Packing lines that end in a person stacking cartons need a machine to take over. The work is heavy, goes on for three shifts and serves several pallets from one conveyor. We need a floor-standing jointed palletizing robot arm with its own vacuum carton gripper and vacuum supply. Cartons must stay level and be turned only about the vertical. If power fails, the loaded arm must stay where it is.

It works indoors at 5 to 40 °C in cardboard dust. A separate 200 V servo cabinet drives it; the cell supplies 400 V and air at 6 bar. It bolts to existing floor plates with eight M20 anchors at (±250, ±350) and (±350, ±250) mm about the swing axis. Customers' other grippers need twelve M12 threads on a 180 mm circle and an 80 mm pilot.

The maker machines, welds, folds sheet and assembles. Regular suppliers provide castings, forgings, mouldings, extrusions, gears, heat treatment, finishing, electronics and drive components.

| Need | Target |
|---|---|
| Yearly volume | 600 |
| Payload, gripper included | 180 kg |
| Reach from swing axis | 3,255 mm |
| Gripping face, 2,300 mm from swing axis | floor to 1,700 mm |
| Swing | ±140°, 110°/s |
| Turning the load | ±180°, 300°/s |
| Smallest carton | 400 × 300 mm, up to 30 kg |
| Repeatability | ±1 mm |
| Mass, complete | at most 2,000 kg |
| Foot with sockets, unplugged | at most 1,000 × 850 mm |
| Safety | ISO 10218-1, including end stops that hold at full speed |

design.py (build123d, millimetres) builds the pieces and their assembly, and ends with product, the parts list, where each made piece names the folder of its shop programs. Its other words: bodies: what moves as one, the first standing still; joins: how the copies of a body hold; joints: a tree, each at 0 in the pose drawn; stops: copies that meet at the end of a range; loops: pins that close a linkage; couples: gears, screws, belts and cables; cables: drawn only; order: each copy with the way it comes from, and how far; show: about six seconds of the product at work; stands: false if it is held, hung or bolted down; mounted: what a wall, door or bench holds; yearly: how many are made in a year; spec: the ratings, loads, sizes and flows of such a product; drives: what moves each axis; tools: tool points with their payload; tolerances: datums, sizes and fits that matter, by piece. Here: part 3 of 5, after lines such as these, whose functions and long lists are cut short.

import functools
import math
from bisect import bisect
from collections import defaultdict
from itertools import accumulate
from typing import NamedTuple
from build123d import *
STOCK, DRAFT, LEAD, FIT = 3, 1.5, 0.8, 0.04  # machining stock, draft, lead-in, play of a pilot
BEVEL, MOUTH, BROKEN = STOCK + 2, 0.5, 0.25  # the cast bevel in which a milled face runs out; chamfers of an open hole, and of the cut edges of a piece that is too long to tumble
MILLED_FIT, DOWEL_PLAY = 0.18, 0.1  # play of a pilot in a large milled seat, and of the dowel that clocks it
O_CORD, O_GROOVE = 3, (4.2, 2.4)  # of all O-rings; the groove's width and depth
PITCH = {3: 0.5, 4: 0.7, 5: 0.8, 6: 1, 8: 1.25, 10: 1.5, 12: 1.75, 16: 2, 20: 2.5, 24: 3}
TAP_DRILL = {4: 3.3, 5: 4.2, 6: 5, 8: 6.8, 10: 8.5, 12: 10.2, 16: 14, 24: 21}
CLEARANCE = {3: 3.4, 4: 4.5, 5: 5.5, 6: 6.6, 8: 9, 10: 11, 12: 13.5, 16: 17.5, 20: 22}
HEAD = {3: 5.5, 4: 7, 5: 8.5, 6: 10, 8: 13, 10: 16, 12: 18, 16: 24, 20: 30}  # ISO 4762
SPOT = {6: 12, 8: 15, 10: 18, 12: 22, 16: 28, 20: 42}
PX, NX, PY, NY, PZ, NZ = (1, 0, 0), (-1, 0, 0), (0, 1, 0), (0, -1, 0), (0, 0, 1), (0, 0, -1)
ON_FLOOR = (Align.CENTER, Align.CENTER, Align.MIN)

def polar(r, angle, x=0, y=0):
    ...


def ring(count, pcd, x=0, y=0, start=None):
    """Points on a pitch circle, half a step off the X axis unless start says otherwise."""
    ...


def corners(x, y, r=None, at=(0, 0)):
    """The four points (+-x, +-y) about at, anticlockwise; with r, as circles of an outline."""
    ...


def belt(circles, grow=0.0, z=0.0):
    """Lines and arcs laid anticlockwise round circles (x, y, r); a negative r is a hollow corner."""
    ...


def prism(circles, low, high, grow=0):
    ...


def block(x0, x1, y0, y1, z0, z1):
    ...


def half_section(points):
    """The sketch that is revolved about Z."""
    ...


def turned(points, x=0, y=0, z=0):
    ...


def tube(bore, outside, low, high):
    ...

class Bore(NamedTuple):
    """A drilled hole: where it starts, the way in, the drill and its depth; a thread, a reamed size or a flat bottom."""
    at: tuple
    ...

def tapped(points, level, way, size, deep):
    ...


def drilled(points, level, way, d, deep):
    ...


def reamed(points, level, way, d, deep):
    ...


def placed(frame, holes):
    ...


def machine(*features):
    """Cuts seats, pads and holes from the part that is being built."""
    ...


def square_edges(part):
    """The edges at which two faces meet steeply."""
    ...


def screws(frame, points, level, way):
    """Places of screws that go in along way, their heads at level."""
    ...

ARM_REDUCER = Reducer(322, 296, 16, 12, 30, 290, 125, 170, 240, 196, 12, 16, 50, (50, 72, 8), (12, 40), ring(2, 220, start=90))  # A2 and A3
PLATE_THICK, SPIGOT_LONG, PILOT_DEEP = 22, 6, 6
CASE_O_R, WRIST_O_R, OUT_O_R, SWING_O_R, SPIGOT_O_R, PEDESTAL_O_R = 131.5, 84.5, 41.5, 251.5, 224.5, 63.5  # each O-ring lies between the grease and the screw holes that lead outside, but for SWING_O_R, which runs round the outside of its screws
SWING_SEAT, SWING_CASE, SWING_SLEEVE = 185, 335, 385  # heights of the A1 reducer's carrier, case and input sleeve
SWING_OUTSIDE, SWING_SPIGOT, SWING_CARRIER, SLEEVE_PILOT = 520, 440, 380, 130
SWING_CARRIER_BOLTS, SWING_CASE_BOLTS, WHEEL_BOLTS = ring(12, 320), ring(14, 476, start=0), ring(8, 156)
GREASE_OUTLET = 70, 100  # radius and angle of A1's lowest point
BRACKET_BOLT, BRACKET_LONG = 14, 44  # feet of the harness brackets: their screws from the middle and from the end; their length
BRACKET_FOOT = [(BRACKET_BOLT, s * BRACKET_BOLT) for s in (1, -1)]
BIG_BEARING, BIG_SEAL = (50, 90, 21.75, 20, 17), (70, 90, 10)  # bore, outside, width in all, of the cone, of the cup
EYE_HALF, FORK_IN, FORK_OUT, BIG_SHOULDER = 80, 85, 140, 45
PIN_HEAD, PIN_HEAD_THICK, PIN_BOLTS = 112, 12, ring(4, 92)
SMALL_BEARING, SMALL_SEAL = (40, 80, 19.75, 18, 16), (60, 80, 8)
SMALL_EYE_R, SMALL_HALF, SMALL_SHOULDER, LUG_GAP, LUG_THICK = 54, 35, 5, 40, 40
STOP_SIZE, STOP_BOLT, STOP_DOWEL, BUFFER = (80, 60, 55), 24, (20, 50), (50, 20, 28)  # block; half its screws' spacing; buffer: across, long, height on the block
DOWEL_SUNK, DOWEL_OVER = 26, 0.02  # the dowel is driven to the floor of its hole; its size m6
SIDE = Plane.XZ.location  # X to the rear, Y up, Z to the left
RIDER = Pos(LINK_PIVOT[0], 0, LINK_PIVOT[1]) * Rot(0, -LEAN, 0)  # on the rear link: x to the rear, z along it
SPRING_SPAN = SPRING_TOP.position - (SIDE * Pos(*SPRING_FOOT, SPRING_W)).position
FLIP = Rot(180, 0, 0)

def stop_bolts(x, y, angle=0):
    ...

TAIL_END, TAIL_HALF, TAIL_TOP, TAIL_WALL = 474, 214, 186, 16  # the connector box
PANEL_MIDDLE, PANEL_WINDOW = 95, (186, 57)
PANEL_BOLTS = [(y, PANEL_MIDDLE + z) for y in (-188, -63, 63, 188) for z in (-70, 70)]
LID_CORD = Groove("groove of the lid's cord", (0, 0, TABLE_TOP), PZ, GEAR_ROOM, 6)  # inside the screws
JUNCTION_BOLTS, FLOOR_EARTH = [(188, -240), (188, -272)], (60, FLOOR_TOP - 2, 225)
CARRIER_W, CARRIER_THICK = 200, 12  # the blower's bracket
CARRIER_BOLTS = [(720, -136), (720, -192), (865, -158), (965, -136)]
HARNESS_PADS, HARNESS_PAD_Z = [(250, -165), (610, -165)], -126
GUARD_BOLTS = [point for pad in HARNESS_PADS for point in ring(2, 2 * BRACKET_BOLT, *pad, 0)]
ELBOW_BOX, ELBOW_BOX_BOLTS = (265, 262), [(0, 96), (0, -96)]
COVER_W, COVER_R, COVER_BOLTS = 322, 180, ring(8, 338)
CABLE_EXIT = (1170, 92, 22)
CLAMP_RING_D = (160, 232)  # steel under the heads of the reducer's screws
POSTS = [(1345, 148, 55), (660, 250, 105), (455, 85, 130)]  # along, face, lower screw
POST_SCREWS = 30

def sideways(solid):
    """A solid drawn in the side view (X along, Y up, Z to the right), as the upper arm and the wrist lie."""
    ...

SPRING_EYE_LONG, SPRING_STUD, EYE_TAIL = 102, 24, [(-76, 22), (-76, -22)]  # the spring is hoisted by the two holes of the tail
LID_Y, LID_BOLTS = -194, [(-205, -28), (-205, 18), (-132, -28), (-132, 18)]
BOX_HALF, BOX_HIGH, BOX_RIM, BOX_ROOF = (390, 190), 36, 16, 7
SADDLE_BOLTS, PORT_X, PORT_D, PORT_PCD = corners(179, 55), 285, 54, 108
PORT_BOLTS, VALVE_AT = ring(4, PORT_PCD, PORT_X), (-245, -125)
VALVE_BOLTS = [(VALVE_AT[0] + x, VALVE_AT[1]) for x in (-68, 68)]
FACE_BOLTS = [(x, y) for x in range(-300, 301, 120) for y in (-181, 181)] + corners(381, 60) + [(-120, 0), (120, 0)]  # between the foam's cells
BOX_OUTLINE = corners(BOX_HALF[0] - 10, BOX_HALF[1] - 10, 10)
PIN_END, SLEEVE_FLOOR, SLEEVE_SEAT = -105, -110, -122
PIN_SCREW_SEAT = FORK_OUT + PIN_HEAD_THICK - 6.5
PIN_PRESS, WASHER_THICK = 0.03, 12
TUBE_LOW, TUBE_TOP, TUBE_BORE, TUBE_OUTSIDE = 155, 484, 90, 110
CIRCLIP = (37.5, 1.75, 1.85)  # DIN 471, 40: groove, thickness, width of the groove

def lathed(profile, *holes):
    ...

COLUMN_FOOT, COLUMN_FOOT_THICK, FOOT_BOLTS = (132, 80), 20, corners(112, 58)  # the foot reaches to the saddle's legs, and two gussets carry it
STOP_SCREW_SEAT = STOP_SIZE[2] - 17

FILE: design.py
STOP_HOLES = [*[Bore((x, y, STOP_SIZE[2]), NZ, 26, 17, flat=True) for x, y in stop_bolts(0, 0)], *drilled(stop_bolts(0, 0), STOP_SCREW_SEAT, NZ, CLEARANCE[16], STOP_SCREW_SEAT + 2),
              *reamed([(0, 0)], 0, PZ, STOP_DOWEL[0], STOP_DOWEL[1] - DOWEL_SUNK + 0.2), *[hole for s in (1, -1) for hole in tapped([(0, BUFFER[2])], s * STOP_SIZE[1] / 2, (0, -s, 0), 8, 14)]]
RAIL_FROM, RAIL_TO, RAIL_RIGHT, RAIL_LEFT, RAIL_LOW, RAIL_TOP = 260, 1780, 85, 115, 480, 505  # on the upper arm
RAIL_W, RAIL_Z, HOSE_CLAMPS, GUSSET_BOLTS = (RAIL_RIGHT + RAIL_LEFT) / 2, (RAIL_LOW + RAIL_TOP) / 2, (1725, 1020, 290), (345, 565)
RAIL_HOLES = [*drilled([(x, RAIL_W) for x in HOSE_CLAMPS], RAIL_TOP, NZ, CLEARANCE[8], 28), *tapped([(x, RAIL_Z) for x, *_ in POSTS[:2]], RAIL_LEFT, NY, 8, 21),
              *tapped([(x, RAIL_Z) for x in GUSSET_BOLTS], RAIL_RIGHT, PY, 8, 21)]


def make_stop_block():
    with BuildPart() as stop:
        Box(*STOP_SIZE, align=ON_FLOOR)
        machine(STOP_HOLES)
    return stop.part


def make_hose_rail():
    with BuildPart() as rail:
        add(block(RAIL_FROM, RAIL_TO, RAIL_RIGHT, RAIL_LEFT, RAIL_LOW, RAIL_TOP))
        chamfer(rail.edges().filter_by(Plane.YZ), BROKEN)
        machine(RAIL_HOLES)
    return rail.part


# ---------------------------------------------------------------- bent strips
TAPER_FROM = 16  # a leg keeps its width this far from the bend


class Strip(NamedTuple):
    """Bent sheet: the corners (x, z) of its underside, its width along Y, cut-outs (leg, outline along the leg and across), and the width to which its last leg tapers."""
    thick: float
    wide: float
    path: list
    cuts: list = ()
    tip: float = 0

    @property
    def radius(self):
        return {8: 12, 12: 20}.get(self.thick, self.thick)

    def legs(self):
        """For each leg: its plane, its length from corner to corner, and the bend that ends it."""
        runs = [(Vector(a[0], 0, a[1]), Vector(b[0] - a[0], 0, b[1] - a[1])) for a, b in zip(self.path, self.path[1:])]
        slopes = [math.degrees(math.atan2(run.Z, run.X)) for _, run in runs]
        return [(Plane(at, x_dir=run, z_dir=run.cross(Vector(PY))), run.length, after - slope) for (at, run), slope, after in zip(runs, slopes, slopes[1:] + slopes[-1:])]

    def setback(self, bend):
        return (self.radius + self.thick * (bend > 0)) * math.tan(math.radians(abs(bend) / 2))

    def on(self, leg, along, y, top=True):
        """A place on the top face of a leg, or on its underside, with Z pointing away from the metal."""
        return self.legs()[leg][0].location * (Pos(along, y, self.thick) if top else Pos(along, y) * FLIP)

    def threads(self, leg, points, size):
        return [Bore(tuple(self.on(leg, *p).position), tuple(-self.legs()[leg][0].z_dir), TAP_DRILL[size], self.thick + 4 * PITCH[size], size, self.thick + 2 * PITCH[size]) for p in points]

    def holes(self, leg, points, size):
        """Clearance holes that are drilled after bending."""
        return placed(self.legs()[leg][0].location, drilled(points, self.thick, NZ, CLEARANCE[size], self.thick + 2))


def holes_in(leg, points, d):
    return [(leg, [(*point, d / 2)]) for point in points]


def folded(strip, *holes, broken=0):
    with BuildPart() as piece:
        before = 0
        for plane, long, bend in strip.legs():
            start, end, half = strip.setback(before), long - strip.setback(bend), strip.wide / 2
            add(plane * block(start, end, -half, half, 0, strip.thick))
            if strip.tip and not bend:
                scrap = Wire.make_polygon([(start + TAPER_FROM, -half, 0), (end, -half, 0), (end, half - strip.tip, 0)])
                add(plane * Solid.extrude(Face(scrap), (0, 0, strip.thick)), mode=Mode.SUBTRACT)
            if bend:
                edge = plane * Pos(end, 0, strip.thick / 2) * Rot(0, 90, 0) * Face.make_rect(strip.thick, strip.wide)
                revolve(edge, Axis(plane.from_local_coords((end, 0, strip.thick + strip.radius if bend > 0 else -strip.radius)), (0, -bend, 0)), abs(bend))
            before = bend
        add([strip.legs()[leg][0] * prism(outline, -1, strip.thick + 1) for leg, outline in strip.cuts], mode=Mode.SUBTRACT)
        if broken:
            chamfer(square_edges(piece.part), broken)
        machine(*holes)
    return piece.part


# The blower's carrier lies on the rear link: X forward from its rear edge, Y down the link, Z to the left
CARRIER_REAR, CARRIER_FRONT, CARRIER_LOW, CARRIER_TOP, MAST_W = 580, 90, 690, 1230, 465
CARRIER_MIDDLE = (CARRIER_LOW + CARRIER_TOP) / 2
CARRIER_AT = RIDER * Plane((CARRIER_REAR, -CARRIER_W, CARRIER_MIDDLE), x_dir=NX, z_dir=NY).location

BLOWER_X, BLOWER_W, BLOWER_LOW, BLOWER_BOLTS = 350, 445, 630, [(x, z) for x in (270, 430) for z in (900, 1070)]
VALVE_X, VALVE_W, STAY_Z, MAST_X, MAST_BOLTS = 532, 400, (1120, 1215), 42, (1150, 1205)
on_carrier = lambda x, z: (CARRIER_REAR - x, CARRIER_MIDDLE - z)
CARRIER_RUN, CARRIER_RISE = CARRIER_REAR - CARRIER_FRONT, MAST_W - CARRIER_W
STAY_BOLTS = [(20, y) for y in (-28, 28)]
CARRIER_STAY_BOLTS = [on_carrier(VALVE_X + y, STAY_Z[0] + x) for x, y in STAY_BOLTS]
CARRIER_CLIP = on_carrier(170, 1195)
CARRIER_WINDOWS = [(0, corners(20, 155, 20, on_carrier(505, 900))), (0, corners(60, 28, 20, on_carrier(370, 778))), (1, corners(58, 175, 24, (CARRIER_RISE / 2 + 8, CARRIER_MIDDLE - 930)))]
CARRIER = Strip(CARRIER_THICK, CARRIER_TOP - CARRIER_LOW, [(0, 0), (CARRIER_RUN, 0), (CARRIER_RUN, CARRIER_RISE), (CARRIER_RUN + 68, CARRIER_RISE)], CARRIER_WINDOWS)
CARRIER_HOLES = [*CARRIER.holes(0, [on_carrier(-y, z) for z, y in CARRIER_BOLTS], 16), *CARRIER.holes(0, [on_carrier(x, z) for x, z in BLOWER_BOLTS], 12), *CARRIER.holes(0, CARRIER_STAY_BOLTS, 8),
                 *CARRIER.threads(0, [CARRIER_CLIP], 6), *CARRIER.threads(2, [(CARRIER_FRONT - MAST_X, CARRIER_MIDDLE - z) for z in MAST_BOLTS], 8)]
STAY_LONG = STAY_Z[1] - STAY_Z[0]
VALVE_STAY = Strip(8, 90, [(0, 0), (STAY_LONG, 0), (STAY_LONG, 236)], holes_in(1, [(VALVE_W - CARRIER_W - CARRIER_THICK, 0)], 62))
STAY_HOLES = VALVE_STAY.threads(0, STAY_BOLTS, 8)
FOOT_HOLES = holes_in(0, BRACKET_FOOT, CLEARANCE[6])
CLIP_STAND, STAND_CLIPS = Strip(4, 48, [(0, 0), (BRACKET_LONG, 0), (BRACKET_LONG, 68)], FOOT_HOLES), [(54, 0), (54, -16)]
HARNESS_BRACKET, HARNESS_CLIP = Strip(4, 48, [(0, 0), (BRACKET_LONG, 0), (BRACKET_LONG, 270)], FOOT_HOLES), (255, -10)
CABLE_ARM, ARM_CLIP = Strip(4, 48, [(0, 0), (150, 0), polar(190, 60, 150, 0)], FOOT_HOLES), (176, 0)
GUARD_MIDDLE = (HARNESS_PADS[0][0] + HARNESS_PADS[1][0]) / 2
GUARD_FOOT, GUARD_CLIPS = [(BRACKET_BOLT, GUARD_MIDDLE - x) for x, _ in GUARD_BOLTS], [(205, 185), (45, -130)]
HARNESS_GUARD = Strip(4, 440, [(0, 0), (BRACKET_LONG, 0), (BRACKET_LONG, 240)], holes_in(0, GUARD_FOOT, CLEARANCE[6]), 60)
CLIP_STAND_HOLES, HARNESS_BRACKET_HOLES = CLIP_STAND.threads(1, STAND_CLIPS, 6), HARNESS_BRACKET.threads(1, [HARNESS_CLIP], 6)
CABLE_ARM_HOLES, GUARD_HOLES = CABLE_ARM.threads(1, [ARM_CLIP], 6), HARNESS_GUARD.threads(1, GUARD_CLIPS, 6)
POST_THICK, POST_FOOT, POST_HEAD, POST_CLIP = 12, 15, 60, (50, 0)  # below its lower screw; the upright part at its top
POST_BOLTS = [(POST_FOOT + k * POST_SCREWS, 0) for k in (0, 1)]


def post_strip(along, face, low, rise):
    """A post of the hose rail: X up from its foot, Z to the left."""
    high, step = RAIL_TOP - low + POST_FOOT, RAIL_LEFT - face
    return Strip(POST_THICK, 36, [(0, 0), (rise, 0), (high - POST_HEAD, step), (high, step)])


def post_holes(post):
    return post.holes(0, POST_BOLTS, 8) + post.holes(2, [(POST_HEAD - RAIL_TOP + RAIL_Z, 0)], 8)


FRONT_POST, MIDDLE_POST = post_strip(*POSTS[0], 90), post_strip(*POSTS[1], 115)
FRONT_POST_HOLES, MIDDLE_POST_HOLES = post_holes(FRONT_POST) + FRONT_POST.threads(1, [POST_CLIP], 6), post_holes(MIDDLE_POST)
SADDLE_HALF, SADDLE_LEG, SADDLE_HIGH = 200, 145, 112
SADDLE = Strip(8, 160, [(-SADDLE_HALF, 0), (-SADDLE_LEG, 0), (-SADDLE_LEG, SADDLE_HIGH), (SADDLE_LEG, SADDLE_HIGH), (SADDLE_LEG, 0), (SADDLE_HALF, 0)])
SADDLE_HOLES = drilled(SADDLE_BOLTS, 0, PZ, CLEARANCE[10], SADDLE.thick + 2) + drilled(FOOT_BOLTS, SADDLE_HIGH + SADDLE.thick, NZ, CLEARANCE[10], SADDLE.thick + 2)


def make_blower_carrier():
    return folded(CARRIER, CARRIER_HOLES, broken=BROKEN)


def make_valve_stay():
    return folded(VALVE_STAY, STAY_HOLES)


def make_harness_bracket():
    return folded(HARNESS_BRACKET, HARNESS_BRACKET_HOLES)


def make_clip_stand():
    return folded(CLIP_STAND, CLIP_STAND_HOLES)


def make_harness_guard():
    return folded(HARNESS_GUARD, GUARD_HOLES, broken=BROKEN)


def make_cable_arm():
    return folded(CABLE_ARM, CABLE_ARM_HOLES)


def make_front_post():
    return folded(FRONT_POST, FRONT_POST_HOLES, broken=BROKEN)


def make_middle_post():
    return folded(MIDDLE_POST, MIDDLE_POST_HOLES, broken=BROKEN)


def make_gripper_saddle():
    return folded(SADDLE, SADDLE_HOLES, broken=BROKEN)


# ---------------------------------------------------------------- flat pieces
class Blank(NamedTuple):
    """A flat piece: its outline and cut-outs, each as circles with a belt round them."""
    thick: float
    outline: list
    cuts: list


def round_cuts(points, d):
    return [[(x, y, d / 2)] for x, y in points]


def cut_out(blank, *holes, broken=0):
    with BuildPart() as piece:
        extrude(Face(belt(blank.outline), [belt(cut) for cut in blank.cuts]), blank.thick, PZ)
        if broken:
            chamfer(square_edges(piece.part), broken)
        machine(*holes)
    return piece.part


PANEL_AT = Plane((TAIL_END, 0, PANEL_MIDDLE), x_dir=PY, z_dir=PX).location  # all on the connector plate
PANEL_SCREWS = [(y, z - PANEL_MIDDLE) for y, z in PANEL_BOLTS]
SOCKET_SIZES = {"Power socket": (130, 113), "Base socket": (83, 65)}  # housings 24 B and 10 B: between their screws, length of the cut-out
SOCKET_ROW, LEVER_HALF = 34, 28.5  # the locking levers of neighbours pass by 11 at the side and by 25 at the ends
TURRET_POWER, ARM_POWER, SIGNALS, BLOWER_POWER = [(x, y) for x in (-116, 42) for y in (SOCKET_ROW, -SOCKET_ROW)]
SOCKETS = {"Power socket": [TURRET_POWER, ARM_POWER], "Base socket": [SIGNALS, BLOWER_POWER]}
SOCKET_BOLTS = [bolt for kind, places in SOCKETS.items() for at in places for bolt in corners(SOCKET_SIZES[kind][0] / 2, 16, at=at)]
AIR_INLETS, PANEL_GREASE = [(174, 0), (174, 32)], (174, -32)
BOARD_X, BOARD_SIZE, BOARD_THICK, BOARD_HOLES, STANDOFF = 124, (100, 76), 1.6, corners(45, 33), 10
BOARD_PLUGS, CELLS = [(x, -26) for x in range(-30, 13, 14)], [(16, 22), (16, 3)]  # their plus pins
CELL_PEGS = [(x + a, y + b) for x, y in CELLS for a, b in ((-2.75, -6), (-49.25, 6))]
BOARD_BOLTS = [(BOARD_X + y, x) for x, y in BOARD_HOLES]  # it stands on end
PANEL_OUTLINE = corners(192, 70, 10)
PANEL_GASKET = Blank(2, PANEL_OUTLINE, round_cuts(PANEL_SCREWS, 7) + [corners(PANEL_WINDOW[0] - 12, PANEL_WINDOW[1] - 12, 12)])
PANEL = Blank(4, PANEL_OUTLINE, round_cuts(PANEL_SCREWS, CLEARANCE[6]) + [corners(SOCKET_SIZES[kind][1] / 2 - 3, 14.5, 3, at) for kind, places in SOCKETS.items() for at in places])
PANEL_HOLES = [*tapped(SOCKET_BOLTS, PANEL.thick, NZ, 4, 6), *[Bore((x, y, PANEL.thick), NZ, 14.5, 10, 16, 7, 1.5) for x, y in (*AIR_INLETS, PANEL_GREASE)],
               *[Bore((x, y, 0), PZ, 2.5, 7, 3, 5) for x, y in BOARD_BOLTS]]
WRIST_COVER = Blank(3, [(0, 0, 58), (-208, 22, 10), (-208, -32, 10)], round_cuts(LID_BOLTS, CLEARANCE[5]))
MAST_CLAMP_Z = 1320
HOSE_MAST = Blank(6, corners(40, 177, 8, (MAST_X, 1315)), round_cuts([(MAST_X, z) for z in (*MAST_BOLTS, MAST_CLAMP_Z)], CLEARANCE[8]))
REAR_POST_X, _, REAR_POST_LOW = POSTS[2]
REAR_POST = Blank(POST_THICK, [(REAR_POST_X, REAR_POST_LOW, 18), (REAR_POST_X + 28, 415, -10), (REAR_POST_X + 135, RAIL_Z, 12), (REAR_POST_X - 135, RAIL_Z, 12), (REAR_POST_X - 28, 415, -10)], [])
REAR_POST_BOLTS = [(REAR_POST_X, REAR_POST_LOW + k * POST_SCREWS) for k in (0, 1)]
REAR_POST_HOLES = drilled(REAR_POST_BOLTS + [(x, RAIL_Z) for x in GUSSET_BOLTS], POST_THICK, NZ, CLEARANCE[8], POST_THICK + 2)
CLAMP_RING = Blank(10, [(0, 0, CLAMP_RING_D[1] / 2)], [[(0, 0, CLAMP_RING_D[0] / 2)]])
CLAMP_RING_HOLES = drilled(ring(ARM_REDUCER.out_count, ARM_REDUCER.out_pcd), CLAMP_RING.thick, NZ, CLEARANCE[16], CLAMP_RING.thick + 2)
# Each cell of the foam has a restrictor: with a carton on 30 of the 72, the others leak 110 m3/h, and the blower keeps its 300 mbar. All cells together hold 3.9 kN
SUCTION_HOLES, RESTRICTOR, CELL = [(x, y) for x in range(-330, 331, 60) for y in range(-150, 151, 60)], 2.5, 48
FACE_PLATE = Blank(5, BOX_OUTLINE, [])
FACE_PLATE_HOLES = [Bore((x, y, 0), PZ, CLEARANCE[5], 7, sink=11.2) for x, y in FACE_BOLTS] + drilled(SUCTION_HOLES, 0, PZ, RESTRICTOR, 7)
FOAM = Blank(10, BOX_OUTLINE, round_cuts(SUCTION_HOLES, CELL) + round_cuts(FACE_BOLTS, 8))  # two plies; a key reaches each screw through them
GASKET_BAYS = [(BOX_RIM + 4 - BOX_HALF[0], FACE_BOLTS[-2][0] - 10), (FACE_BOLTS[-2][0] + 10, FACE_BOLTS[-1][0] - 10), (FACE_BOLTS[-1][0] + 10, BOX_HALF[0] - BOX_RIM - 4)]
FACE_GASKET = Blank(2, BOX_OUTLINE, round_cuts(FACE_BOLTS, 6) + [corners((b - a) / 2 - 12, BOX_HALF[1] - BOX_RIM - 14, 12, ((a + b) / 2, 0)) for a, b in GASKET_BAYS])
HOSE_BRACKET_BOLTS, BRACKET_CLAMP, BRACKET_CLIP = COVER_BOLTS[2:4], (-290, 175), (-222, 116)  # on the hub cover's rim
HOSE_BRACKET = Blank(4, [(*HOSE_BRACKET_BOLTS[0], 7.5), (*BRACKET_CLAMP, 28), (*HOSE_BRACKET_BOLTS[1], 7.5), (0, 0, -161)], round_cuts(HOSE_BRACKET_BOLTS, CLEARANCE[6]) + round_cuts([BRACKET_CLAMP], CLEARANCE[8]))
HOSE_BRACKET_HOLES = tapped([BRACKET_CLIP], 0, PZ, 6, 6)


def make_connector_plate():
    return cut_out(PANEL, PANEL_HOLES, broken=BROKEN)


def make_connector_gasket():
    return cut_out(PANEL_GASKET)


def make_wrist_cover():
    return cut_out(WRIST_COVER)


def make_hose_mast():
    return cut_out(HOSE_MAST, broken=BROKEN)


def make_rear_post():
    return cut_out(REAR_POST, REAR_POST_HOLES, broken=BROKEN)


def make_clamp_ring():
    return cut_out(CLAMP_RING, CLAMP_RING_HOLES)


def make_face_plate():
    return cut_out(FACE_PLATE, FACE_PLATE_HOLES)


def make_face_gasket():
    return cut_out(FACE_GASKET)


def make_hose_bracket():
    return cut_out(HOSE_BRACKET, HOSE_BRACKET_HOLES)


def make_suction_foam():
    return cut_out(FOAM)


def make_battery_board():
    with BuildPart() as board:
        Box(*BOARD_SIZE, BOARD_THICK, align=ON_FLOOR)
        with Locations(*BOARD_HOLES):
            Hole(1.6)
        with Locations(*CELL_PEGS):
            Hole(1.3)
    return board.part


# ---------------------------------------------------------------- standard parts
def hexagon(across, low, high):
    return Solid.extrude(Face(Wire.make_polygon([(x, y, low) for x, y in ring(6, across / math.cos(math.pi / 6))])), (0, 0, high - low))


@functools.cache
def cap_screw(d, long):
    """ISO 4762."""
    with BuildPart() as screw:
        revolve(half_section([(0, -long), (d / 2, -long, 0.6), (d / 2, 0), (HEAD[d] / 2, 0), (HEAD[d] / 2, d, d / 10), (0, d)]), Axis.Z)
        add(hexagon({3: 2.5, 4: 3, 5: 4, 6: 5, 8: 6, 10: 8, 12: 10, 16: 14, 20: 17}[d], 0.45 * d, d), mode=Mode.SUBTRACT)
    return screw.part


def make_countersunk_screw():
    """ISO 10642 M5x16."""
    with BuildPart() as screw:
        revolve(half_section([(0, -16), (2.5, -16), (2.5, -3.1), (5.6, 0), (0, 0)]), Axis.Z)
        add(hexagon(3, -2, 0), mode=Mode.SUBTRACT)
    return screw.part


@functools.cache
def dowel(d, long):
    return lathed([(0, 0), (d / 2, 0, d / 10), (d / 2, long, d / 10), (0, long)])


def bearing_cup(size):
    """The outer ring of a taper roller bearing, its back on z = 0."""
    bore, outside, _, _, wide = size
    return lathed([(0.41 * outside, 0), (outside / 2, 0, 1), (outside / 2, wide), (0.41 * outside + 0.25 * wide, wide)])


def bearing_cone(size):
    """Its inner ring with the rollers."""
    bore, outside, back, wide, cup = size
    roller, slope = 0.1 * outside, math.atan(0.25)
    race = lambda z, under: 0.41 * outside + 0.25 * z - under / math.cos(slope)
    with BuildPart() as cone:
        revolve(half_section([(bore / 2, back - wide), (race(back - wide, roller - 0.6), back - wide), (race(cup, roller - 0.6), cup), (bore / 2 + 9, cup), (bore / 2 + 9, back), (bore / 2, back, 1)]), Axis.Z)
        with PolarLocations(race(3.5, roller / 2 + 0.03), 18):
            add(Solid.make_cylinder(roller / 2, 0.7 * cup, Plane((0, 0, 3.5), z_dir=(0.25, 0, 1))))
    return cone.part


def ball_ring(size, inner):
    """A ring of a deep groove ball bearing; the balls go with the inner one."""
    bore, outside, wide = size
    r, gap = (bore + 3 * outside) / 8 - 1, 0.03 * (-1 if inner else 1)
    track = [(r + gap, wide), (r + gap, 0.7 * wide + gap), (r + 2 + gap, wide / 2), (r + gap, 0.3 * wide - gap), (r + gap, 0)]
    if inner:
        return lathed([(bore / 2, 0, 1), (bore / 2 + 5, 0), (bore / 2 + 5, 1), (r + gap, 1), *track[3:0:-1], (r + gap, wide - 1), (bore / 2 + 5, wide - 1), (bore / 2 + 5, wide), (bore / 2, wide, 1)])
    return lathed([(outside / 2, 0, 1), (outside / 2, wide, 1), *track])


@functools.cache
def lip_seal(size):
    """DIN 3760, its back at z = width, the lip drawn into its shaft."""
    r, outside, wide = size[0] / 2, size[1] / 2, size[2]
    return lathed([(outside - 1.5, 0), (outside, 0), (outside, wide, 0.5), (r + 0.8, wide), (r - 0.25, 2), (r + 0.8, 1), (r + 2, 1), (r + 2.5, wide - 1.5), (outside - 1.5, wide - 1.5)])


def o_ring(r):
    with BuildPart() as seal:
        Torus(r, O_CORD / 2)
    return seal.part


def make_lid_cord():
    path = belt(LID_CORD.outline, LID_CORD.grow)
    with BuildPart() as cord:
        sweep(Plane(path @ 0, z_dir=path % 0) * Face(belt([(0, 0, O_CORD / 2)])), path)
    return cord.part


def o_groove(r, face, into):
    return turned(tube(2 * r - O_GROOVE[0], 2 * r + O_GROOVE[0], *sorted((face, face + into * O_GROOVE[1]))))


def make_circlip():
    with BuildPart() as clip:
        revolve(half_section(tube(CIRCLIP[0], 46.5, 0, CIRCLIP[1])), Axis.Z)
        add(block(0, 30, -2, 2, 0, 2), mode=Mode.SUBTRACT)
    return clip.part


def make_grease_nipple():
    """DIN 71412 A, M10x1."""
    with BuildPart() as nipple:
        revolve(half_section([(1, -5.5), (5, -5.5), (5, 0), (2.5, 0), (2.5, 7), (3.25, 8), (3.25, 9.5), (2, 11), (1, 11)]), Axis.Z)
        add(hexagon(11, 0, 4))
    return nipple.part


def make_grease_plug():
    """DIN 908, M10x1."""
    with BuildPart() as plug:
        revolve(half_section([(0, -8), (5, -8), (5, 0), (7, 0), (7, 3), (0, 3)]), Axis.Z)
        add(hexagon(5, -2, 3), mode=Mode.SUBTRACT)
    return plug.part


def make_taper_plug():
    """DIN 906, M10x1."""
    with BuildPart() as plug:
        revolve(half_section([(0, -8), (5, -8, 0.5), (5, 0), (0, 0)]), Axis.Z)
        add(hexagon(5, -4, 0), mode=Mode.SUBTRACT)
    return plug.part


def make_buffer():
    return lathed([(0, -12), (4, -12), (4, 0), (BUFFER[0] / 2, 0), (BUFFER[0] / 2, BUFFER[1], 3), (0, BUFFER[1])])


def clip_loop(d):
    """The middle of a P-clip's loop, from its screw."""
    return -d / 2 - 17, 0, d / 2 + 1.5


def cable_clip(d):
    """A rubber-lined P-clip, the cable along Y."""
    with BuildPart() as clip:
        add(Pos(clip_loop(d)) * Rot(90, 0, 0) * turned(tube(d, d + 2.8, -8, 8)))
        add(block(clip_loop(d)[0] + 1.5 * math.sqrt(d), 9, -8, 8, 0, 3))
        add(prism([(0, 0, CLEARANCE[6] / 2)], 0, 3), mode=Mode.SUBTRACT)
    return clip.part


HOSE_D, HOSE_AXIS = 60, 50
HOSE_BORE, SPIGOT_GRIP, CUFF_LONG = 50, 36, 46  # suction hose 50 x 60; each end has a smooth cuff, which a clip draws on to its spigot


def make_hose_cuff():
    """z = 0 at the spigot's end; it is stretched over the spigot."""
    bore = HOSE_BORE / 2 - 0.2
    return lathed([(bore, -SPIGOT_GRIP, 1), (HOSE_D / 2, -SPIGOT_GRIP, 1), (HOSE_D / 2, CUFF_LONG - SPIGOT_GRIP), (bore, CUFF_LONG - SPIGOT_GRIP)])


def make_hose_clip():
    """DIN 3017, a band of 12 with its worm."""
    r, middle = HOSE_D / 2, -SPIGOT_GRIP / 2
    with BuildPart() as clip:
        revolve(half_section(tube(HOSE_D - 0.2, HOSE_D + 1.6, middle - 6, middle + 6)), Axis.Z)
        add([block(r + 0.3, r + 10, -10, 10, middle - 7, middle + 7), Pos(r + 6, 0, middle) * Rot(90, 0, 0) * hexagon(7, 10, 17)])
    return clip.part


def make_hose_clamp():
    """The hose lies along X."""
    with BuildPart() as clamp:
        add(Plane.YZ * prism([(0, HOSE_AXIS, 41), (-20, 5, 5), (20, 5, 5)], -18, 18))
        add([Plane.YZ * prism([(0, HOSE_AXIS, HOSE_D / 2 + 2)], -18, 18), prism([(0, 0, 4)], 0, 15)], mode=Mode.SUBTRACT)
    return clamp.part


def make_standoff():
    with BuildPart() as standoff:
        add([hexagon(5.5, 0, STANDOFF), prism([(0, 0, 1.5)], -4, 0)])
        add(prism([(0, 0, 1.5)], STANDOFF - 6, STANDOFF), mode=Mode.SUBTRACT)
    return standoff.part


# ---------------------------------------------------------------- servo motors: the flange's face on z = 0, the shaft toward -z, the sockets on +X
SIGNAL_SOCKET, SOCKET_LONG, PLUG_LONG = 16, 10, {16: 38, 24: 38, 40: 60}


def motor_section(m, low, high, less=0):
    """The housing: a square with its corners cut back for the screws."""
    half, cut = m.square / 2 - 5 - less, (m.pcd / 2 - HEAD[m.screw] / 2 - 4 - less) * math.sqrt(2)
    return prism([(*tuple(Vector(half - 4, s * (cut - half - 2)).rotate(Axis.Z, a))[:2], 4) for a in range(0, 360, 90) for s in (-1, 1)], low, high)


def socket_places(m):
    """Where the power plug and the encoder plug seat."""
    return Pos(m.square / 2 + 7, 0, m.stator - 24) * Rot(0, 90, 0), Pos(m.square / 2 - 10, 0, (m.brake + m.long) / 2) * Rot(0, 90, 0)


def motor_stator(m):
    journal = (m.shaft + 5) / 2 + 0.03
    with BuildPart() as stator:
        add(prism(corners(m.pcd / 2 * math.sqrt(0.5), m.pcd / 2 * math.sqrt(0.5), 11), 0, m.flange))
        add(prism(corners(m.square / 2 - 32, m.square / 2 - 32, 32), 0, m.flange))
        add([motor_section(m, m.flange, m.stator), prism([(0, 0, (m.pilot - FIT) / 2)], -3, 0)])
        add(block(0, m.square / 2 + 7, -24, 24, m.stator - 46, m.stator - 2))
        add(socket_places(m)[0] * prism([(0, 0, m.power / 2)], 0, SOCKET_LONG))
        revolve(half_section([(0, -3), (journal, -3), (journal, 24), (m.rotor / 2 + 0.8, 24), (m.rotor / 2 + 0.8, m.stator - 16), (journal, m.stator - 16), (journal, m.stator), (0, m.stator)]), Axis.Z, mode=Mode.SUBTRACT)
        machine(drilled(ring(4, m.pcd), m.flange, NZ, CLEARANCE[m.screw], m.flange + 1))
    return stator.part


def motor_rotor(m):
    """Shaft and key, magnet core and brake disc."""
    r, journal, core, disc = (m.shaft - FIT / 2) / 2, (m.shaft + 5) / 2, m.rotor / 2, m.stator + 8
    with BuildPart() as rotor:
        revolve(half_section([(0, -m.shaft_long), (r, -m.shaft_long, 1), (r, -3), (journal, -3), (journal, 24.1), (journal + 5, 24.1), (journal + 5, 30), (core, 30), (core, m.stator - 22),
                              (journal + 5, m.stator - 22), (journal + 5, m.stator - 16.1), (journal, m.stator - 16.1), (journal, disc), (core, disc), (core, disc + 5), (12, disc + 5),
                              (12, m.brake - 1), (5, m.brake - 1), (5, m.brake + 12), (0, m.brake + 12)]), Axis.Z)
        add(block(0, m.shaft / 2 + m.key[1], 0.01 - m.key[0] / 2, m.key[0] / 2 - 0.01, -9 - m.key[2], -9))
        add(prism([(0, 0, m.end_screw / 2)], -m.shaft_long, 28 - m.shaft_long), mode=Mode.SUBTRACT)
    return rotor.part


def motor_brake(m):
    with BuildPart() as brake:
        add(motor_section(m, m.stator, m.brake, 1))
        revolve(half_section([(0, m.stator), (m.rotor / 2 + 2, m.stator), (m.rotor / 2 + 2, m.stator + 13.3), (14, m.stator + 13.3), (14, m.brake), (0, m.brake)]), Axis.Z, mode=Mode.SUBTRACT)
    return brake.part


def motor_encoder(m):
    return lathed([(5.5, m.brake), (30, m.brake), (30, m.brake + 24, 2), (0, m.brake + 24), (0, m.brake + 13), (5.5, m.brake + 13)])


def motor_cap(m):
    r = m.square / 2 - 14
    with BuildPart() as cap:
        revolve(half_section([(r - 4, m.brake), (r, m.brake), (r - 1, m.long - 4, 6), (r - 30, m.long - 4), (r - 34, m.long), (0, m.long), (0, m.long - 8), (r - 7, m.long - 8)]), Axis.Z)
        add(socket_places(m)[1] * turned([(0, -9), (12, -9), (12, 0), (SIGNAL_SOCKET / 2, 0), (SIGNAL_SOCKET / 2, SOCKET_LONG), (0, SOCKET_LONG)]))
    return cap.part


@functools.cache
def plug(d):
    """A keyed circular plug with its coupling nut."""
    return lathed([(d / 2, 0), (d / 2 + 3, 0), (d / 2 + 3, 18), (d / 2, 20), (d / 2 - 1, PLUG_LONG[d]), (0, PLUG_LONG[d]), (0, SOCKET_LONG + 1), (d / 2, SOCKET_LONG + 1)])


# ---------------------------------------------------------------- cycloidal reducers: the case's face on z = 0, the output toward +z
CASE_WALL, OUTPUT_TAP = 8, {16: 32, 10: 22}


def reducer_case(g, o_r):
    r, end = g.carrier / 2 + 0.03, g.long - PILOT_DEEP - 3
    with BuildPart() as case:
        revolve(half_section([(g.shank / 2 + 4, -SPIGOT_LONG), ((g.spigot - FIT) / 2, -SPIGOT_LONG, 0.5), ((g.spigot - FIT) / 2, 0), (g.outside / 2, 0, 1), (g.outside / 2, g.flange, 1), (g.waist / 2, g.flange),
                              (g.waist / 2, end, 3), (r, end), (r, end - 12), (r + 8, end - 12), (r + 8, CASE_WALL + 12), (r, CASE_WALL + 12), (r, CASE_WALL), (g.shank / 2 + 4, CASE_WALL)]), Axis.Z)
        add(o_groove(o_r, 0, 1), mode=Mode.SUBTRACT)
        add([prism([(x, y, 4)], 0, CASE_WALL + 13) for x, y in g.ports], mode=Mode.SUBTRACT)
        if g is ARM_REDUCER:
            add([prism([(x, y, g.screw / 2)], 0, 26) for x, y in ring(g.count, g.pcd)], mode=Mode.SUBTRACT)
        else:
            add([prism([(x, y, CLEARANCE[g.screw] / 2)], 0, g.flange) for x, y in ring(g.count, g.pcd)], mode=Mode.SUBTRACT)
    return case.part


def reducer_carrier(g):
    """The output: both carrier halves with the cranks, planets and discs between them."""
    r, end = (g.carrier - MILLED_FIT) / 2, g.long - PILOT_DEEP - 15.05
    with BuildPart() as carrier:
        revolve(half_section([(g.shank / 2 + 1, CASE_WALL + 3), (r, CASE_WALL + 3), (r, CASE_WALL + 12.05), (r + 7.9, CASE_WALL + 12.05), (r + 7.9, end), (r, end), (r, g.long, 0.5), (g.shank / 2 + 1, g.long)]), Axis.Z)
        add([prism([(x, y, g.out_screw / 2)], g.long - OUTPUT_TAP[g.out_screw], g.long) for x, y in ring(g.out_count, g.out_pcd)], mode=Mode.SUBTRACT)
        add([o_groove(OUT_O_R, g.long, -1), prism([(g.out_pcd / 2, 0, g.dowel[0] / 2)], g.long - g.dowel[1] / 2, g.long)], mode=Mode.SUBTRACT)
    return carrier.part


GEAR_GRIP = 12


def input_gear(m, g, reach):
    """The reducer's input gear, keyed on the motor's shaft; reach: from the motor's flange to the reducer's face."""
    mouth, floor = 4 - reach, m.shaft_long - reach
    with BuildPart() as gear:
        revolve(half_section([(m.shaft / 2, mouth, 0.5), (g.shank / 2, mouth, 1), (g.shank / 2, floor + GEAR_GRIP), (0.36 * g.shank, floor + GEAR_GRIP), (0.36 * g.shank, g.long - 8, 1), (SPOT[m.end_screw] / 2, g.long - 8),
                              (SPOT[m.end_screw] / 2, floor + GEAR_GRIP), (CLEARANCE[m.end_screw] / 2, floor + GEAR_GRIP), (CLEARANCE[m.end_screw] / 2, floor), (m.shaft / 2, floor)]), Axis.Z)
        add(block(0, m.shaft / 2 + m.key[1] + 0.3, -m.key[0] / 2, m.key[0] / 2, mouth, floor - 4), mode=Mode.SUBTRACT)
    return gear.part


SWING_RACE, SWING_HOLLOW = 200, 138


def make_swing_carrier():
    low, r = SWING_SEAT, (SWING_CARRIER - MILLED_FIT) / 2
    with BuildPart() as carrier:
        revolve(half_section([(58, low), (r, low, 0.5), (r, low + 22), (SWING_RACE, low + 22), (SWING_RACE, low + 45), (SWING_RACE + 18, low + 45), (SWING_RACE + 18, low + 120), (SWING_RACE, low + 120),
                              (SWING_RACE, SWING_CASE), (SWING_HOLLOW / 2, SWING_CASE), (SWING_HOLLOW / 2, low + 60), (58, low + 60)]), Axis.Z)
        add([prism([(x, y, 8)], low, low + 34) for x, y in SWING_CARRIER_BOLTS], mode=Mode.SUBTRACT)
        add([o_groove(WRIST_O_R, low, 1), Rot(0, 0, GREASE_OUTLET[1]) * prism([(50, 0, 6), (GREASE_OUTLET[0], 0, 6)], low, low + 8)], mode=Mode.SUBTRACT)
    return carrier.part


def make_swing_case():
    low, r, top, bore = SWING_SEAT + 22, SWING_RACE + 0.05, SWING_CASE + SPIGOT_LONG, SWING_HOLLOW / 2
    with BuildPart() as case:
        revolve(half_section([(r, low), (240, low, 3), (240, SWING_CASE - 45), (SWING_OUTSIDE / 2, SWING_CASE - 45, 1), (SWING_OUTSIDE / 2, SWING_CASE, 1), ((SWING_SPIGOT - MILLED_FIT) / 2, SWING_CASE),
                              ((SWING_SPIGOT - MILLED_FIT) / 2, top, 0.5), (100, top), (100, top + 20), (bore, top + 20), (bore, top + 14.05), (bore + 6.05, top + 14.05), (bore + 6.05, top + 5.95), (bore, top + 5.95),
                              (bore, SWING_CASE + 1), (r, SWING_CASE + 1), (r, low + 98.05), (r + 18, low + 98.05), (r + 18, low + 22.95), (r, low + 22.95)]), Axis.Z)
        add([*[o_groove(seal, SWING_CASE, -1) for seal in (SPIGOT_O_R, SWING_O_R)], *[prism([(x, y, 8)], SWING_CASE - 34, SWING_CASE) for x, y in SWING_CASE_BOLTS]], mode=Mode.SUBTRACT)
    return case.part


def make_swing_sleeve():
    """The hollow input gear of the A1 reducer."""
    r, top = SWING_HOLLOW / 2 - 0.04, SWING_CASE + SPIGOT_LONG
    with BuildPart() as sleeve:
        revolve(half_section([(58, SWING_SEAT + 62), (r, SWING_SEAT + 62), (r, top + 6), (r + 6, top + 6), (r + 6, top + 14), (r, top + 14), (r, SWING_SLEEVE - 20), (90, SWING_SLEEVE - 20), (90, SWING_SLEEVE),
                              ((SLEEVE_PILOT - FIT) / 2, SWING_SLEEVE), ((SLEEVE_PILOT - FIT) / 2, SWING_SLEEVE + 10, 0.5), (58, SWING_SLEEVE + 10)]), Axis.Z)
        add([prism([(x, y, 4)], SWING_SLEEVE - 20, SWING_SLEEVE) for x, y in WHEEL_BOLTS], mode=Mode.SUBTRACT)
    return sleeve.part


# ---------------------------------------------------------------- gas spring (along z from its lower pin)
SPRING_LONG, SPRING_STROKE, SPRING_BODY, SPRING_ROD = SPRING_SPAN.length, 180, (80, 270), 45  # A2's range takes 145 of the stroke, and a crushed buffer 158
SPRING_RESERVE = 10  # from topping out, with the arm upright
SPRING_BACK = SPRING_LONG - SPRING_EYE_LONG
SPRING_MOUTH = SPRING_BACK - SPRING_BODY[1]
PISTON_LOW, PISTON_THICK, PISTON_R, STUD_LONG = SPRING_MOUTH + 46, 20, 34, 32
FILLING_PORT = Rot(0, 0, -90) * Pos(SPRING_BODY[0] / 2 - 3, 0, SPRING_BACK - 18) * Rot(0, 90, 0)  # the check valve in the cylinder's head


def make_gas_spring_rod():
    stud, r = SPRING_STUD / 2, SPRING_ROD / 2
    return lathed([(0, SPRING_EYE_LONG - STUD_LONG), (stud, SPRING_EYE_LONG - STUD_LONG), (stud, SPRING_EYE_LONG), (r, SPRING_EYE_LONG), (r, PISTON_LOW), (PISTON_R - 0.05, PISTON_LOW), (PISTON_R - 0.05, PISTON_LOW + PISTON_THICK), (0, PISTON_LOW + PISTON_THICK)])


def make_gas_spring_cylinder():
    stud, r, guide, floor = SPRING_STUD / 2, SPRING_BODY[0] / 2, SPRING_ROD / 2 + 0.04, PISTON_LOW + PISTON_THICK + SPRING_STROKE - SPRING_RESERVE
    port = placed(FILLING_PORT, [Bore((0, 0, 3), NZ, 16, 3, flat=True), Bore((0, 0, 0), NZ, 9, 14, 10, 10, 1)])
    return lathed([(guide, SPRING_MOUTH), (r, SPRING_MOUTH, 2), (r, SPRING_BACK - 4, 2), (SPRING_ROD / 2, SPRING_BACK - 4), (SPRING_ROD / 2, SPRING_BACK), (stud, SPRING_BACK), (stud, SPRING_BACK + STUD_LONG), (0, SPRING_BACK + STUD_LONG),
                   (0, floor), (PISTON_R, floor), (PISTON_R, PISTON_LOW - SPRING_RESERVE), (guide, PISTON_LOW - SPRING_RESERVE)], port)


def make_gas_spring_boot():
    """Bellows over the rod; the cylinder slides into it."""
    low, folds, root, crest = SPRING_EYE_LONG + 4, 5, SPRING_BODY[0] / 2 + 3, 51
    step = (SPRING_MOUTH + 10 - low) / (2 * folds)
    outside = [(crest if k % 2 else root, low + k * step) for k in range(2 * folds + 1)]
    return lathed([(SPRING_ROD / 2, low), *outside, *[(x - 2, z) for x, z in outside[:0:-1]], (root - 2, low + 6), (SPRING_ROD / 2, low + 6)])


# ---------------------------------------------------------------- blower and its fittings (on the rear link: x to the rear, y to the right, z along the link)
DRUM, BLOWER_MOTOR, FAN_COWL = (210, 228), (112, 450), (126, 555)  # radius, and where it ends above the underside
OUTLET_Z, PIPE_THREAD, VALVE_PORT_Z, SILENCER_Z = 965, 60, 1345, 1490  # G2
BLOWER_INLET = (BLOWER_X - 110, 140 - BLOWER_W, 1128)
BLOWER_GLAND = Pos(BLOWER_X - 106, -BLOWER_W - 128, BLOWER_LOW + DRUM[1] + 100) * Rot(0, -90, 0)
SILENCER_AT = Rot(0, 0, -18) * Pos(0, -58, SILENCER_Z) * SIDE  # on the valve
GRIPPER_PORT, BLOWER_PORT, PILOT_PORTS = Pos(-80, 0, VALVE_PORT_Z) * Rot(0, -90, 0), Pos(0, 90, VALVE_PORT_Z + 40) * Rot(-90, 0, 0), [Pos(x, 20, 1384) * FLIP for x in (90, 125)]
FILTER_THREAD, FILTER_SIZE = 22, (65, 220)  # the filter stands in the suction line, ahead of valve and blower: radius, length
FILTER_AT, FILTER_INLET = GRIPPER_PORT * Pos(0, 0, -FILTER_THREAD), Pos(0, 0, 150) * Rot(0, 55, 0) * Pos(0, 0, 145)
RELIEF_THREAD, RELIEF_AT = 42, Pos(BLOWER_INLET[0] - 66, BLOWER_INLET[1], 1010) * Rot(0, -90, 0)  # G1 1/4, on the blower's inlet


def make_blower():
    foot, top = -CARRIER_W - CARRIER_THICK, DRUM[1] + BLOWER_LOW
    with BuildPart() as blower:
        add(turned([(0, 14), (118, 14), (126, 0), (DRUM[0], 0, 8), (DRUM[0], DRUM[1], 6), (BLOWER_MOTOR[0] - 12, DRUM[1]), (BLOWER_MOTOR[0] - 12, BLOWER_MOTOR[1]), (FAN_COWL[0], BLOWER_MOTOR[1]), (*FAN_COWL, 22), (0, FAN_COWL[1])], BLOWER_X, -BLOWER_W, BLOWER_LOW))
        at = Pos(BLOWER_X, -BLOWER_W, BLOWER_LOW)
        add([at * Rot(0, 0, 12 * k) * block(90, BLOWER_MOTOR[0] + 8, -2, 2, DRUM[1] + 22, BLOWER_MOTOR[1] - 8) for k in range(30)])  # cooling fins
        add([at * Rot(0, 0, 30 * k) * block(30, 116, -3, 3, 3, 15) for k in range(12)] + [at * prism([(0, 0, 34)], 1, 15)])  # ribs of the cover
        add(at * prism(corners(62, 30, 12, (-18, -128)), DRUM[1] + 32, DRUM[1] + 175))  # terminal box
        add([BLOWER_GLAND * prism([(0, 0, 13)], -16, 0), RELIEF_AT * prism([(0, 0, RELIEF_THREAD / 2)], -30, 0)])
        add([at * Rot(0, 0, -96) * block(DRUM[0] - 5, DRUM[0] + proud, -half, half, low, DRUM[1] - 8) for proud, half, low in ((6, 15, 160), (14, 8, 172))])  # latch of the drum
        add([prism([(BLOWER_X + s * 110, BLOWER_INLET[1], 46)], top - 1, BLOWER_INLET[2] - SPIGOT_GRIP - 2) for s in (1, -1)])  # its own silencers
        add(prism([(*BLOWER_INLET[:2], HOSE_BORE / 2)], top, BLOWER_INLET[2]))
        add([block(BLOWER_X - 112, BLOWER_X + 112, foot - 22, foot, top + 14, 1098), block(BLOWER_X - 50, BLOWER_X + 50, 95 - BLOWER_W, foot, top + 14, 1060)])
        add(turned([(0, top - 30), (36, top - 30), (36, OUTLET_Z), (PIPE_THREAD / 2, OUTLET_Z), (PIPE_THREAD / 2, OUTLET_Z + 20), (0, OUTLET_Z + 20)], VALVE_X, -VALVE_W))
        add([sideways(prism([(x, z, 6)], -foot, 20 - foot)) for x, z in BLOWER_BOLTS], mode=Mode.SUBTRACT)
    return blower.part

def make_vacuum_filter():
    """A canister with its lid and cartridge."""
    (r, long), port = FILTER_SIZE, PIPE_THREAD / 2
    with BuildPart() as canister:
        revolve(half_section([(port, 0), (38, 0), (38, 24), (r + 6, 24, 3), (r + 6, 44, 3), (r, 44), (r, long, 14), (0, long), (0, FILTER_THREAD + 2), (port, FILTER_THREAD + 2)]), Axis.Z)
        add(FILTER_INLET * prism([(0, 0, HOSE_BORE / 2)], -100, 0))
        add([turned(tube(90, 2 * r - 6, 50, long - 16)), turned(tube(0, 52, FILTER_THREAD, long - 24)), FILTER_INLET * prism([(0, 0, HOSE_BORE / 2 - 2)], -90, 0)], mode=Mode.SUBTRACT)
    return canister.part


def make_relief_valve():
    r = RELIEF_THREAD / 2
    return lathed([(r, -16), (27, -16, 1), (27, 6), (24, 8), (24, 44, 4), (10, 44), (10, 54, 1), (0, 54), (0, 2), (r, 2)])


def make_outlet_silencer():
    top, r = STAY_Z[1] - VALVE_STAY.thick, PIPE_THREAD / 2
    return lathed([(r, OUTLET_Z), (42, OUTLET_Z, 4), (42, top, 4), (r, top), (r, top - 24), (26, top - 24), (26, OUTLET_Z + 22), (r, OUTLET_Z + 22)])


def make_reversing_valve():
    low = STAY_Z[1]
    with BuildPart() as valve:
        revolve(half_section([(0, low - 20), (PIPE_THREAD / 2, low - 20), (PIPE_THREAD / 2, low), (40, low), (40, low + 24), (33, low + 28), (33, 1600), (38, 1600), (38, 1660, 8), (0, 1660)]), Axis.Z)
        add([prism(corners(46, 42, 8), 1300, 1430), prism(corners(40, 38, 8), 1430, 1560), prism(corners(30, 30, 8), 1560, 1596)])
        add([block(40, 150, -10, 50, 1510, 1570), block(40, 150, -10, 50, 1400, 1440), block(60, 130, 0, 40, 1440, 1510), block(138, 150, -10, 50, 1440, 1510)])  # pilot solenoids
        add([port * prism([(0, 0, d / 2)], -50, 0) for port, d in ((GRIPPER_PORT, PIPE_THREAD), (BLOWER_PORT, HOSE_BORE))] + [port * prism([(0, 0, 8)], -16, 0) for port in PILOT_PORTS] + [SILENCER_AT * prism([(0, 0, PIPE_THREAD / 2)], -40, 23)])
    return valve.part


def make_silencer():
    r = PIPE_THREAD / 2
    return lathed([(r, 0), (36, 0), (36, 40), (46, 46), (46, 350, 3), (24, 350), (24, 26), (r, 26)])


# ---------------------------------------------------------------- gripper fittings, junction boxes and sockets
ELBOW_RISE, ELBOW_BEND, SPIGOT_END, ELBOW_BORE = 40, 62, 110, HOSE_BORE - 5
ELBOW_SPIGOT = Pos(0, SPIGOT_END, ELBOW_RISE + ELBOW_BEND) * Rot(-90, 0, 0)


def make_hose_elbow():
    """A flanged elbow; the hose leaves toward +Y."""
    with BuildPart() as elbow:
        revolve(half_section([(PORT_D / 2 - 1, 0), (62, 0), (62, 12, 1), (32, 12), (32, ELBOW_RISE), (ELBOW_BORE / 2, ELBOW_RISE)]), Axis.Z)
        bore = Face(belt([(0, 0, 32)], 0, ELBOW_RISE), [belt([(0, 0, ELBOW_BORE / 2)], 0, ELBOW_RISE)])
        revolve(bore, Axis((0, ELBOW_BEND, ELBOW_RISE), NX), 90)
        add(ELBOW_SPIGOT * turned(tube(ELBOW_BORE, HOSE_BORE, ELBOW_BEND - SPIGOT_END, 0)))
        machine(drilled(ring(4, PORT_PCD), 12, NZ, CLEARANCE[6], 13))
    return elbow.part


def make_vacuum_switch():
    """The vacuum switch and the release valve in one housing."""
    with BuildPart() as switch:
        add([prism(corners(72, 26, 6), 0, 6), prism(corners(48, 32, 8), 6, 135)])
        add([prism([(x, 0, 9)], 135, 150) for x in (-28, 0, 28)])
        machine(drilled([(x - VALVE_AT[0], 0) for x, _ in VALVE_BOLTS], 6, NZ, CLEARANCE[6], 7))
    return switch.part


BOX_INLET = Pos(96, -270, 95) * Rot(0, -90, 0)  # glands, on the shoulder's floor
BOX_SIGNAL_INLET, BOX_EARTH = Pos(96, -270, 130) * Rot(0, -90, 0), Pos(152, -226, 35) * Rot(-90, 0, 0)
BOX_OUTLETS = [Pos(186, y, 150) * Rot(0, 90, 0) for y in (-300, -340)] + [Pos(96, y, z) * Rot(0, -90, 0) for y, z in ((-262, 162), (-290, 182))]


def make_turret_junction_box():
    with BuildPart() as box:
        add([prism(corners(22, 22, 10, (140, -264)), 0, 60), prism(corners(20, 52, 12, (140, -308)), 60, 200), prism(corners(12, 22, 6, (182, -256)), 0, 6)])
        add([gland * prism([(0, 0, 11)], -16, 0) for gland in (*BOX_OUTLETS, BOX_SIGNAL_INLET)] + [BOX_INLET * prism([(0, 0, 17)], -14, 0), BOX_EARTH * prism([(0, 0, 5)], -8, 0)])
        add(prism(corners(16, 48, 12, (140, -308)), 64, 196), mode=Mode.SUBTRACT)
        machine(drilled(JUNCTION_BOLTS, 6, NZ, CLEARANCE[6], 7))
    return box.part


ELBOW_BOX_HIGH = 56
ELBOW_INLETS, ELBOW_BOX_EARTH = [Pos(0, y, ELBOW_BOX_HIGH + 16) for y in (14, -20)], Pos(-58, -30, 36) * Rot(0, -90, 0)
ELBOW_OUTLETS = [Pos(x, -86, z) * Rot(90, 0, 0) for z in (42, 20) for x in (-30, 0, 30)]


def make_elbow_junction_box():
    with BuildPart() as box:
        add([prism(corners(42, 62, 10), 0, ELBOW_BOX_HIGH), prism(corners(4, 98, 8), 0, 6), ELBOW_BOX_EARTH * prism([(0, 0, 5)], -8, 0), *[inlet * prism([(0, 0, r)], -18, 0) for inlet, r in zip(ELBOW_INLETS, (17, 11))]])
        add([gland * prism([(0, 0, 10)], -16, 0) for gland in ELBOW_OUTLETS])
        add(prism(corners(38, 58, 10), 4, ELBOW_BOX_HIGH - 4), mode=Mode.SUBTRACT)
        machine(drilled(ELBOW_BOX_BOLTS, 6, NZ, CLEARANCE[6], 7))
    return box.part


def bulkhead_socket(kind):
    """A heavy-duty bulkhead socket; its housing is earthed, and earths the plate by its screws."""
    screw, half = SOCKET_SIZES[kind][0] / 2, SOCKET_SIZES[kind][1] / 2
    with BuildPart() as socket:
        add([prism(corners(screw + 1, 17.5, 4), 0, 4), prism(corners(half - 1.5, 17, 4), 4, 29), prism(corners(half - 3.5, 14, 3), -22, 0)])
        add(prism(corners(half - 4.5, 14, 3), 16, 29), mode=Mode.SUBTRACT)
        for s in (1, -1):  # two locking levers, swung open
            add([block(*sorted((s * (half - 22), s * (half + 22))), *sorted((t * (LEVER_HALF - 5), t * LEVER_HALF)), 12, 26) for t in (1, -1)])
            add([block(*sorted((s * (half + 16), s * (half + 22))), -LEVER_HALF, LEVER_HALF, 12, 26), *[Plane.XZ * prism([(s * (half - 15), 19, 4)], *sorted((t * 20, t * (LEVER_HALF - 4)))) for t in (1, -1)]])
        machine(drilled(corners(screw, 16), 4, NZ, CLEARANCE[4], 5))
    return socket.part


def make_earth_stud():
    """M8, with a cable lug between its collar and its nut."""
    with BuildPart() as stud:
        add([prism([(0, 0, 4)], -11, 22), hexagon(13, 0, 6), prism([(0, 0, 8)], 6, 10), hexagon(13, 10, 16.5)])
    return stud.part


def make_tube_bush():
    """Keeps the harness off the tube's rim."""
    r = TUBE_BORE / 2
    return lathed([(r - 4, -16, 1.5), (r + 0.1, -16, 1), (r + 0.1, 0), (r + 4, 0), (r + 4, 5, 1), (r - 4, 5, 3)])


def make_grommet():
    r = CABLE_EXIT[2] + 0.04
    return lathed([(14, -20, 3), (r, -20, 1), (r, 0), (r + 5, 0), (r + 5, 4, 2), (14, 4, 3)])


def grease_union(capped):
    """A tube union M16x1.5: the one in the base's deck takes the tube, and the one on the connector plate has it behind and a cap in front."""
    low = -20 if capped else -10
    with BuildPart() as union:
        revolve(half_section([(4, low), *[(6.8, low), (6.8, -8), (8, -8)] * capped, *[(8, low)] * (not capped), (8, 0), (9, 0), (9, 22), *([(0, 22), (0, 18), (4, 18)] if capped else [(4, 22)])]), Axis.Z)
        add([hexagon(19, z, z + 6) - prism([(0, 0, 6)], z, z + 6) for z in (0, 14)])
    return union.part


def make_air_inlet():
    with BuildPart() as inlet:
        revolve(half_section([(4, -20), (6.8, -20), (6.8, -8), (8, -8), (8, 0), (9, 0), (9, 22), (5, 22), (5, 4), (4, 4)]), Axis.Z)
        add(hexagon(19, 0, 6) - prism([(0, 0, 6)], 0, 6))
    return inlet.part


# ---------------------------------------------------------------- putting it together
PLACES, BODIES, JOINS, SCREWS = defaultdict(list), defaultdict(list), [], {}
HERE = Location()


def world(frame, *point):
    return [round(v, 3) + 0.0 for v in (frame * Pos(*point)).position]


def heading(frame, way):
    return [round(v, 5) + 0.0 for v in (frame * Pos(way)).position - frame.position]


def copies(piece, link, *places):
    """Sets copies of a piece on a link, and gives their names."""
    names = [f"{piece}-{len(PLACES[piece]) + k + 1}" for k in range(len(places))]
    PLACES[piece] += places
    BODIES[link] += names
    return names


def latest(piece):
    return f"{piece}-{len(PLACES[piece])}"


def step(names, frame, way, travel):
    return {"put": names, "from": heading(frame, way), "travel": travel}


def put(piece, link, places, travel=80, way=PZ, into=None, join="press"):
    """A step: copies come in along an axis of their own; into names the piece that they are pressed or glued to."""
    places = places if isinstance(places, list) else [places]
    holder = into and latest(into)
    names = copies(piece, link, *places)
    JOINS.extend([name, holder, join] for name in names if into)
    return step(names, places[0], way, travel)


def bolt(size, long, link, frame, points, level, way, travel=None, locked=False):
    """Short screws get thread lock, and so do those that hold alone or stand in grease."""
    name = f"Screw M{size}x{long}" + " with thread lock" * (locked or size > 3 and long < 2.6 * size)
    SCREWS[name] = {"bought": f"ISO4762 M{size}x{long}", "finish": "blackened steel"}
    return put(name, link, screws(frame, points, level, way), travel or long + 40)


def round_a_corner(fitted, frame, *moves):
    """That step with a way in of several moves, counted from its place outward."""
    return {"put": fitted["put"], "path": [heading(frame, move) for move in moves]}


def group(name, steps, frame, way, travel):
    """What is built on the bench and then fitted as one."""
    return [{"group": name, "steps": steps}, step(["@" + name], frame, way, travel)]


def bearing(size, frame, seat, outer, inner, travel=80, tight=0):
    """Its outer ring is pressed into the seat, or with tight = 1 its inner ring on to it."""
    rings = copies(f"Bearing {size} outer ring", outer, frame) + copies(f"Bearing {size} inner ring", inner, frame)
    JOINS.append([rings[tight], latest(seat), "press"])
    return step(rings, frame, PZ, travel)


def seal(size, link, back, housing, travel=60):
    """A lip seal, pressed in until its back lies at that place."""
    return put(f"Seal {size[0]}x{size[1]}", link, back * Pos(0, 0, -size[2]), travel, into=housing)


def bearing_pair(frame, housing, eye, holder, number, shoulder, seal_size, half, spacer):
    """Two taper roller bearings with their seals, and the spacer between their cones."""
    first, second = ([bearing(number, side * Pos(0, 0, shoulder), housing, eye, holder), seal(seal_size, eye, side * Pos(0, 0, half - 1), housing)] for side in (frame, frame * FLIP))
    return [*first, put(spacer, holder, frame, 2 * half, NZ), *second]


def large_eye(frame, housing, eye, fork):
    return bearing_pair(frame, housing, eye, fork, 30210, BIG_SHOULDER, BIG_SEAL, EYE_HALF, "Large cone spacer")


def pin(piece, link, frame, travel, into=None):
    """A pin is pressed through the inner rings that lie on its axis."""
    fitted = put(piece, link, frame, travel, into=into)
    for rings in [name for name in PLACES if name.endswith("inner ring")]:
        JOINS.extend([f"{rings}-{k + 1}", latest(piece), "press"] for k, at in enumerate(PLACES[rings]) if (at.position - frame.position).length < EYE_HALF)
    return fitted


def large_pin(frame, fork):
    """The sleeve goes in first and backs the far cone: the pin is drawn in against it by its own thread, so that no force passes through the rollers."""
    return [put("Pin sleeve", fork, frame, 100, NZ), pin("Large pin", fork, frame, 300), bolt(16, 45, fork, frame, [(0, 0)], SLEEVE_SEAT, PZ, locked=True), bolt(6, 20, fork, frame, PIN_BOLTS, PIN_SCREW_SEAT, NZ)]


def small_eye(frame, housing, eye, lug):
    return [*bearing_pair(frame, housing, eye, lug, 30208, SMALL_SHOULDER, SMALL_SEAL, SMALL_HALF, "Small cone spacer"), put("Pin spacer", lug, frame, 50, NZ)]


def small_pin(piece, frame, lug, casting, thick=LUG_THICK, reach=60):
    back = frame * Pos(0, 0, -LUG_GAP - thick)
    return [pin(piece, lug, frame, 180, casting), put("Pin washer", lug, back, reach, NZ), bolt(16, 40, lug, back, [(0, 0)], -WASHER_THICK, PZ, reach + 30)]


def servo(kind, frame, link, rotor, turn=0, travel=150):
    parts = [name for part in ("stator", "brake", "encoder", "cap") for name in copies(f"{kind} motor {part}", link, frame)]
    return step(parts + copies(f"{kind} motor rotor", rotor, frame * Rot(0, 0, turn)), frame, PZ, travel)
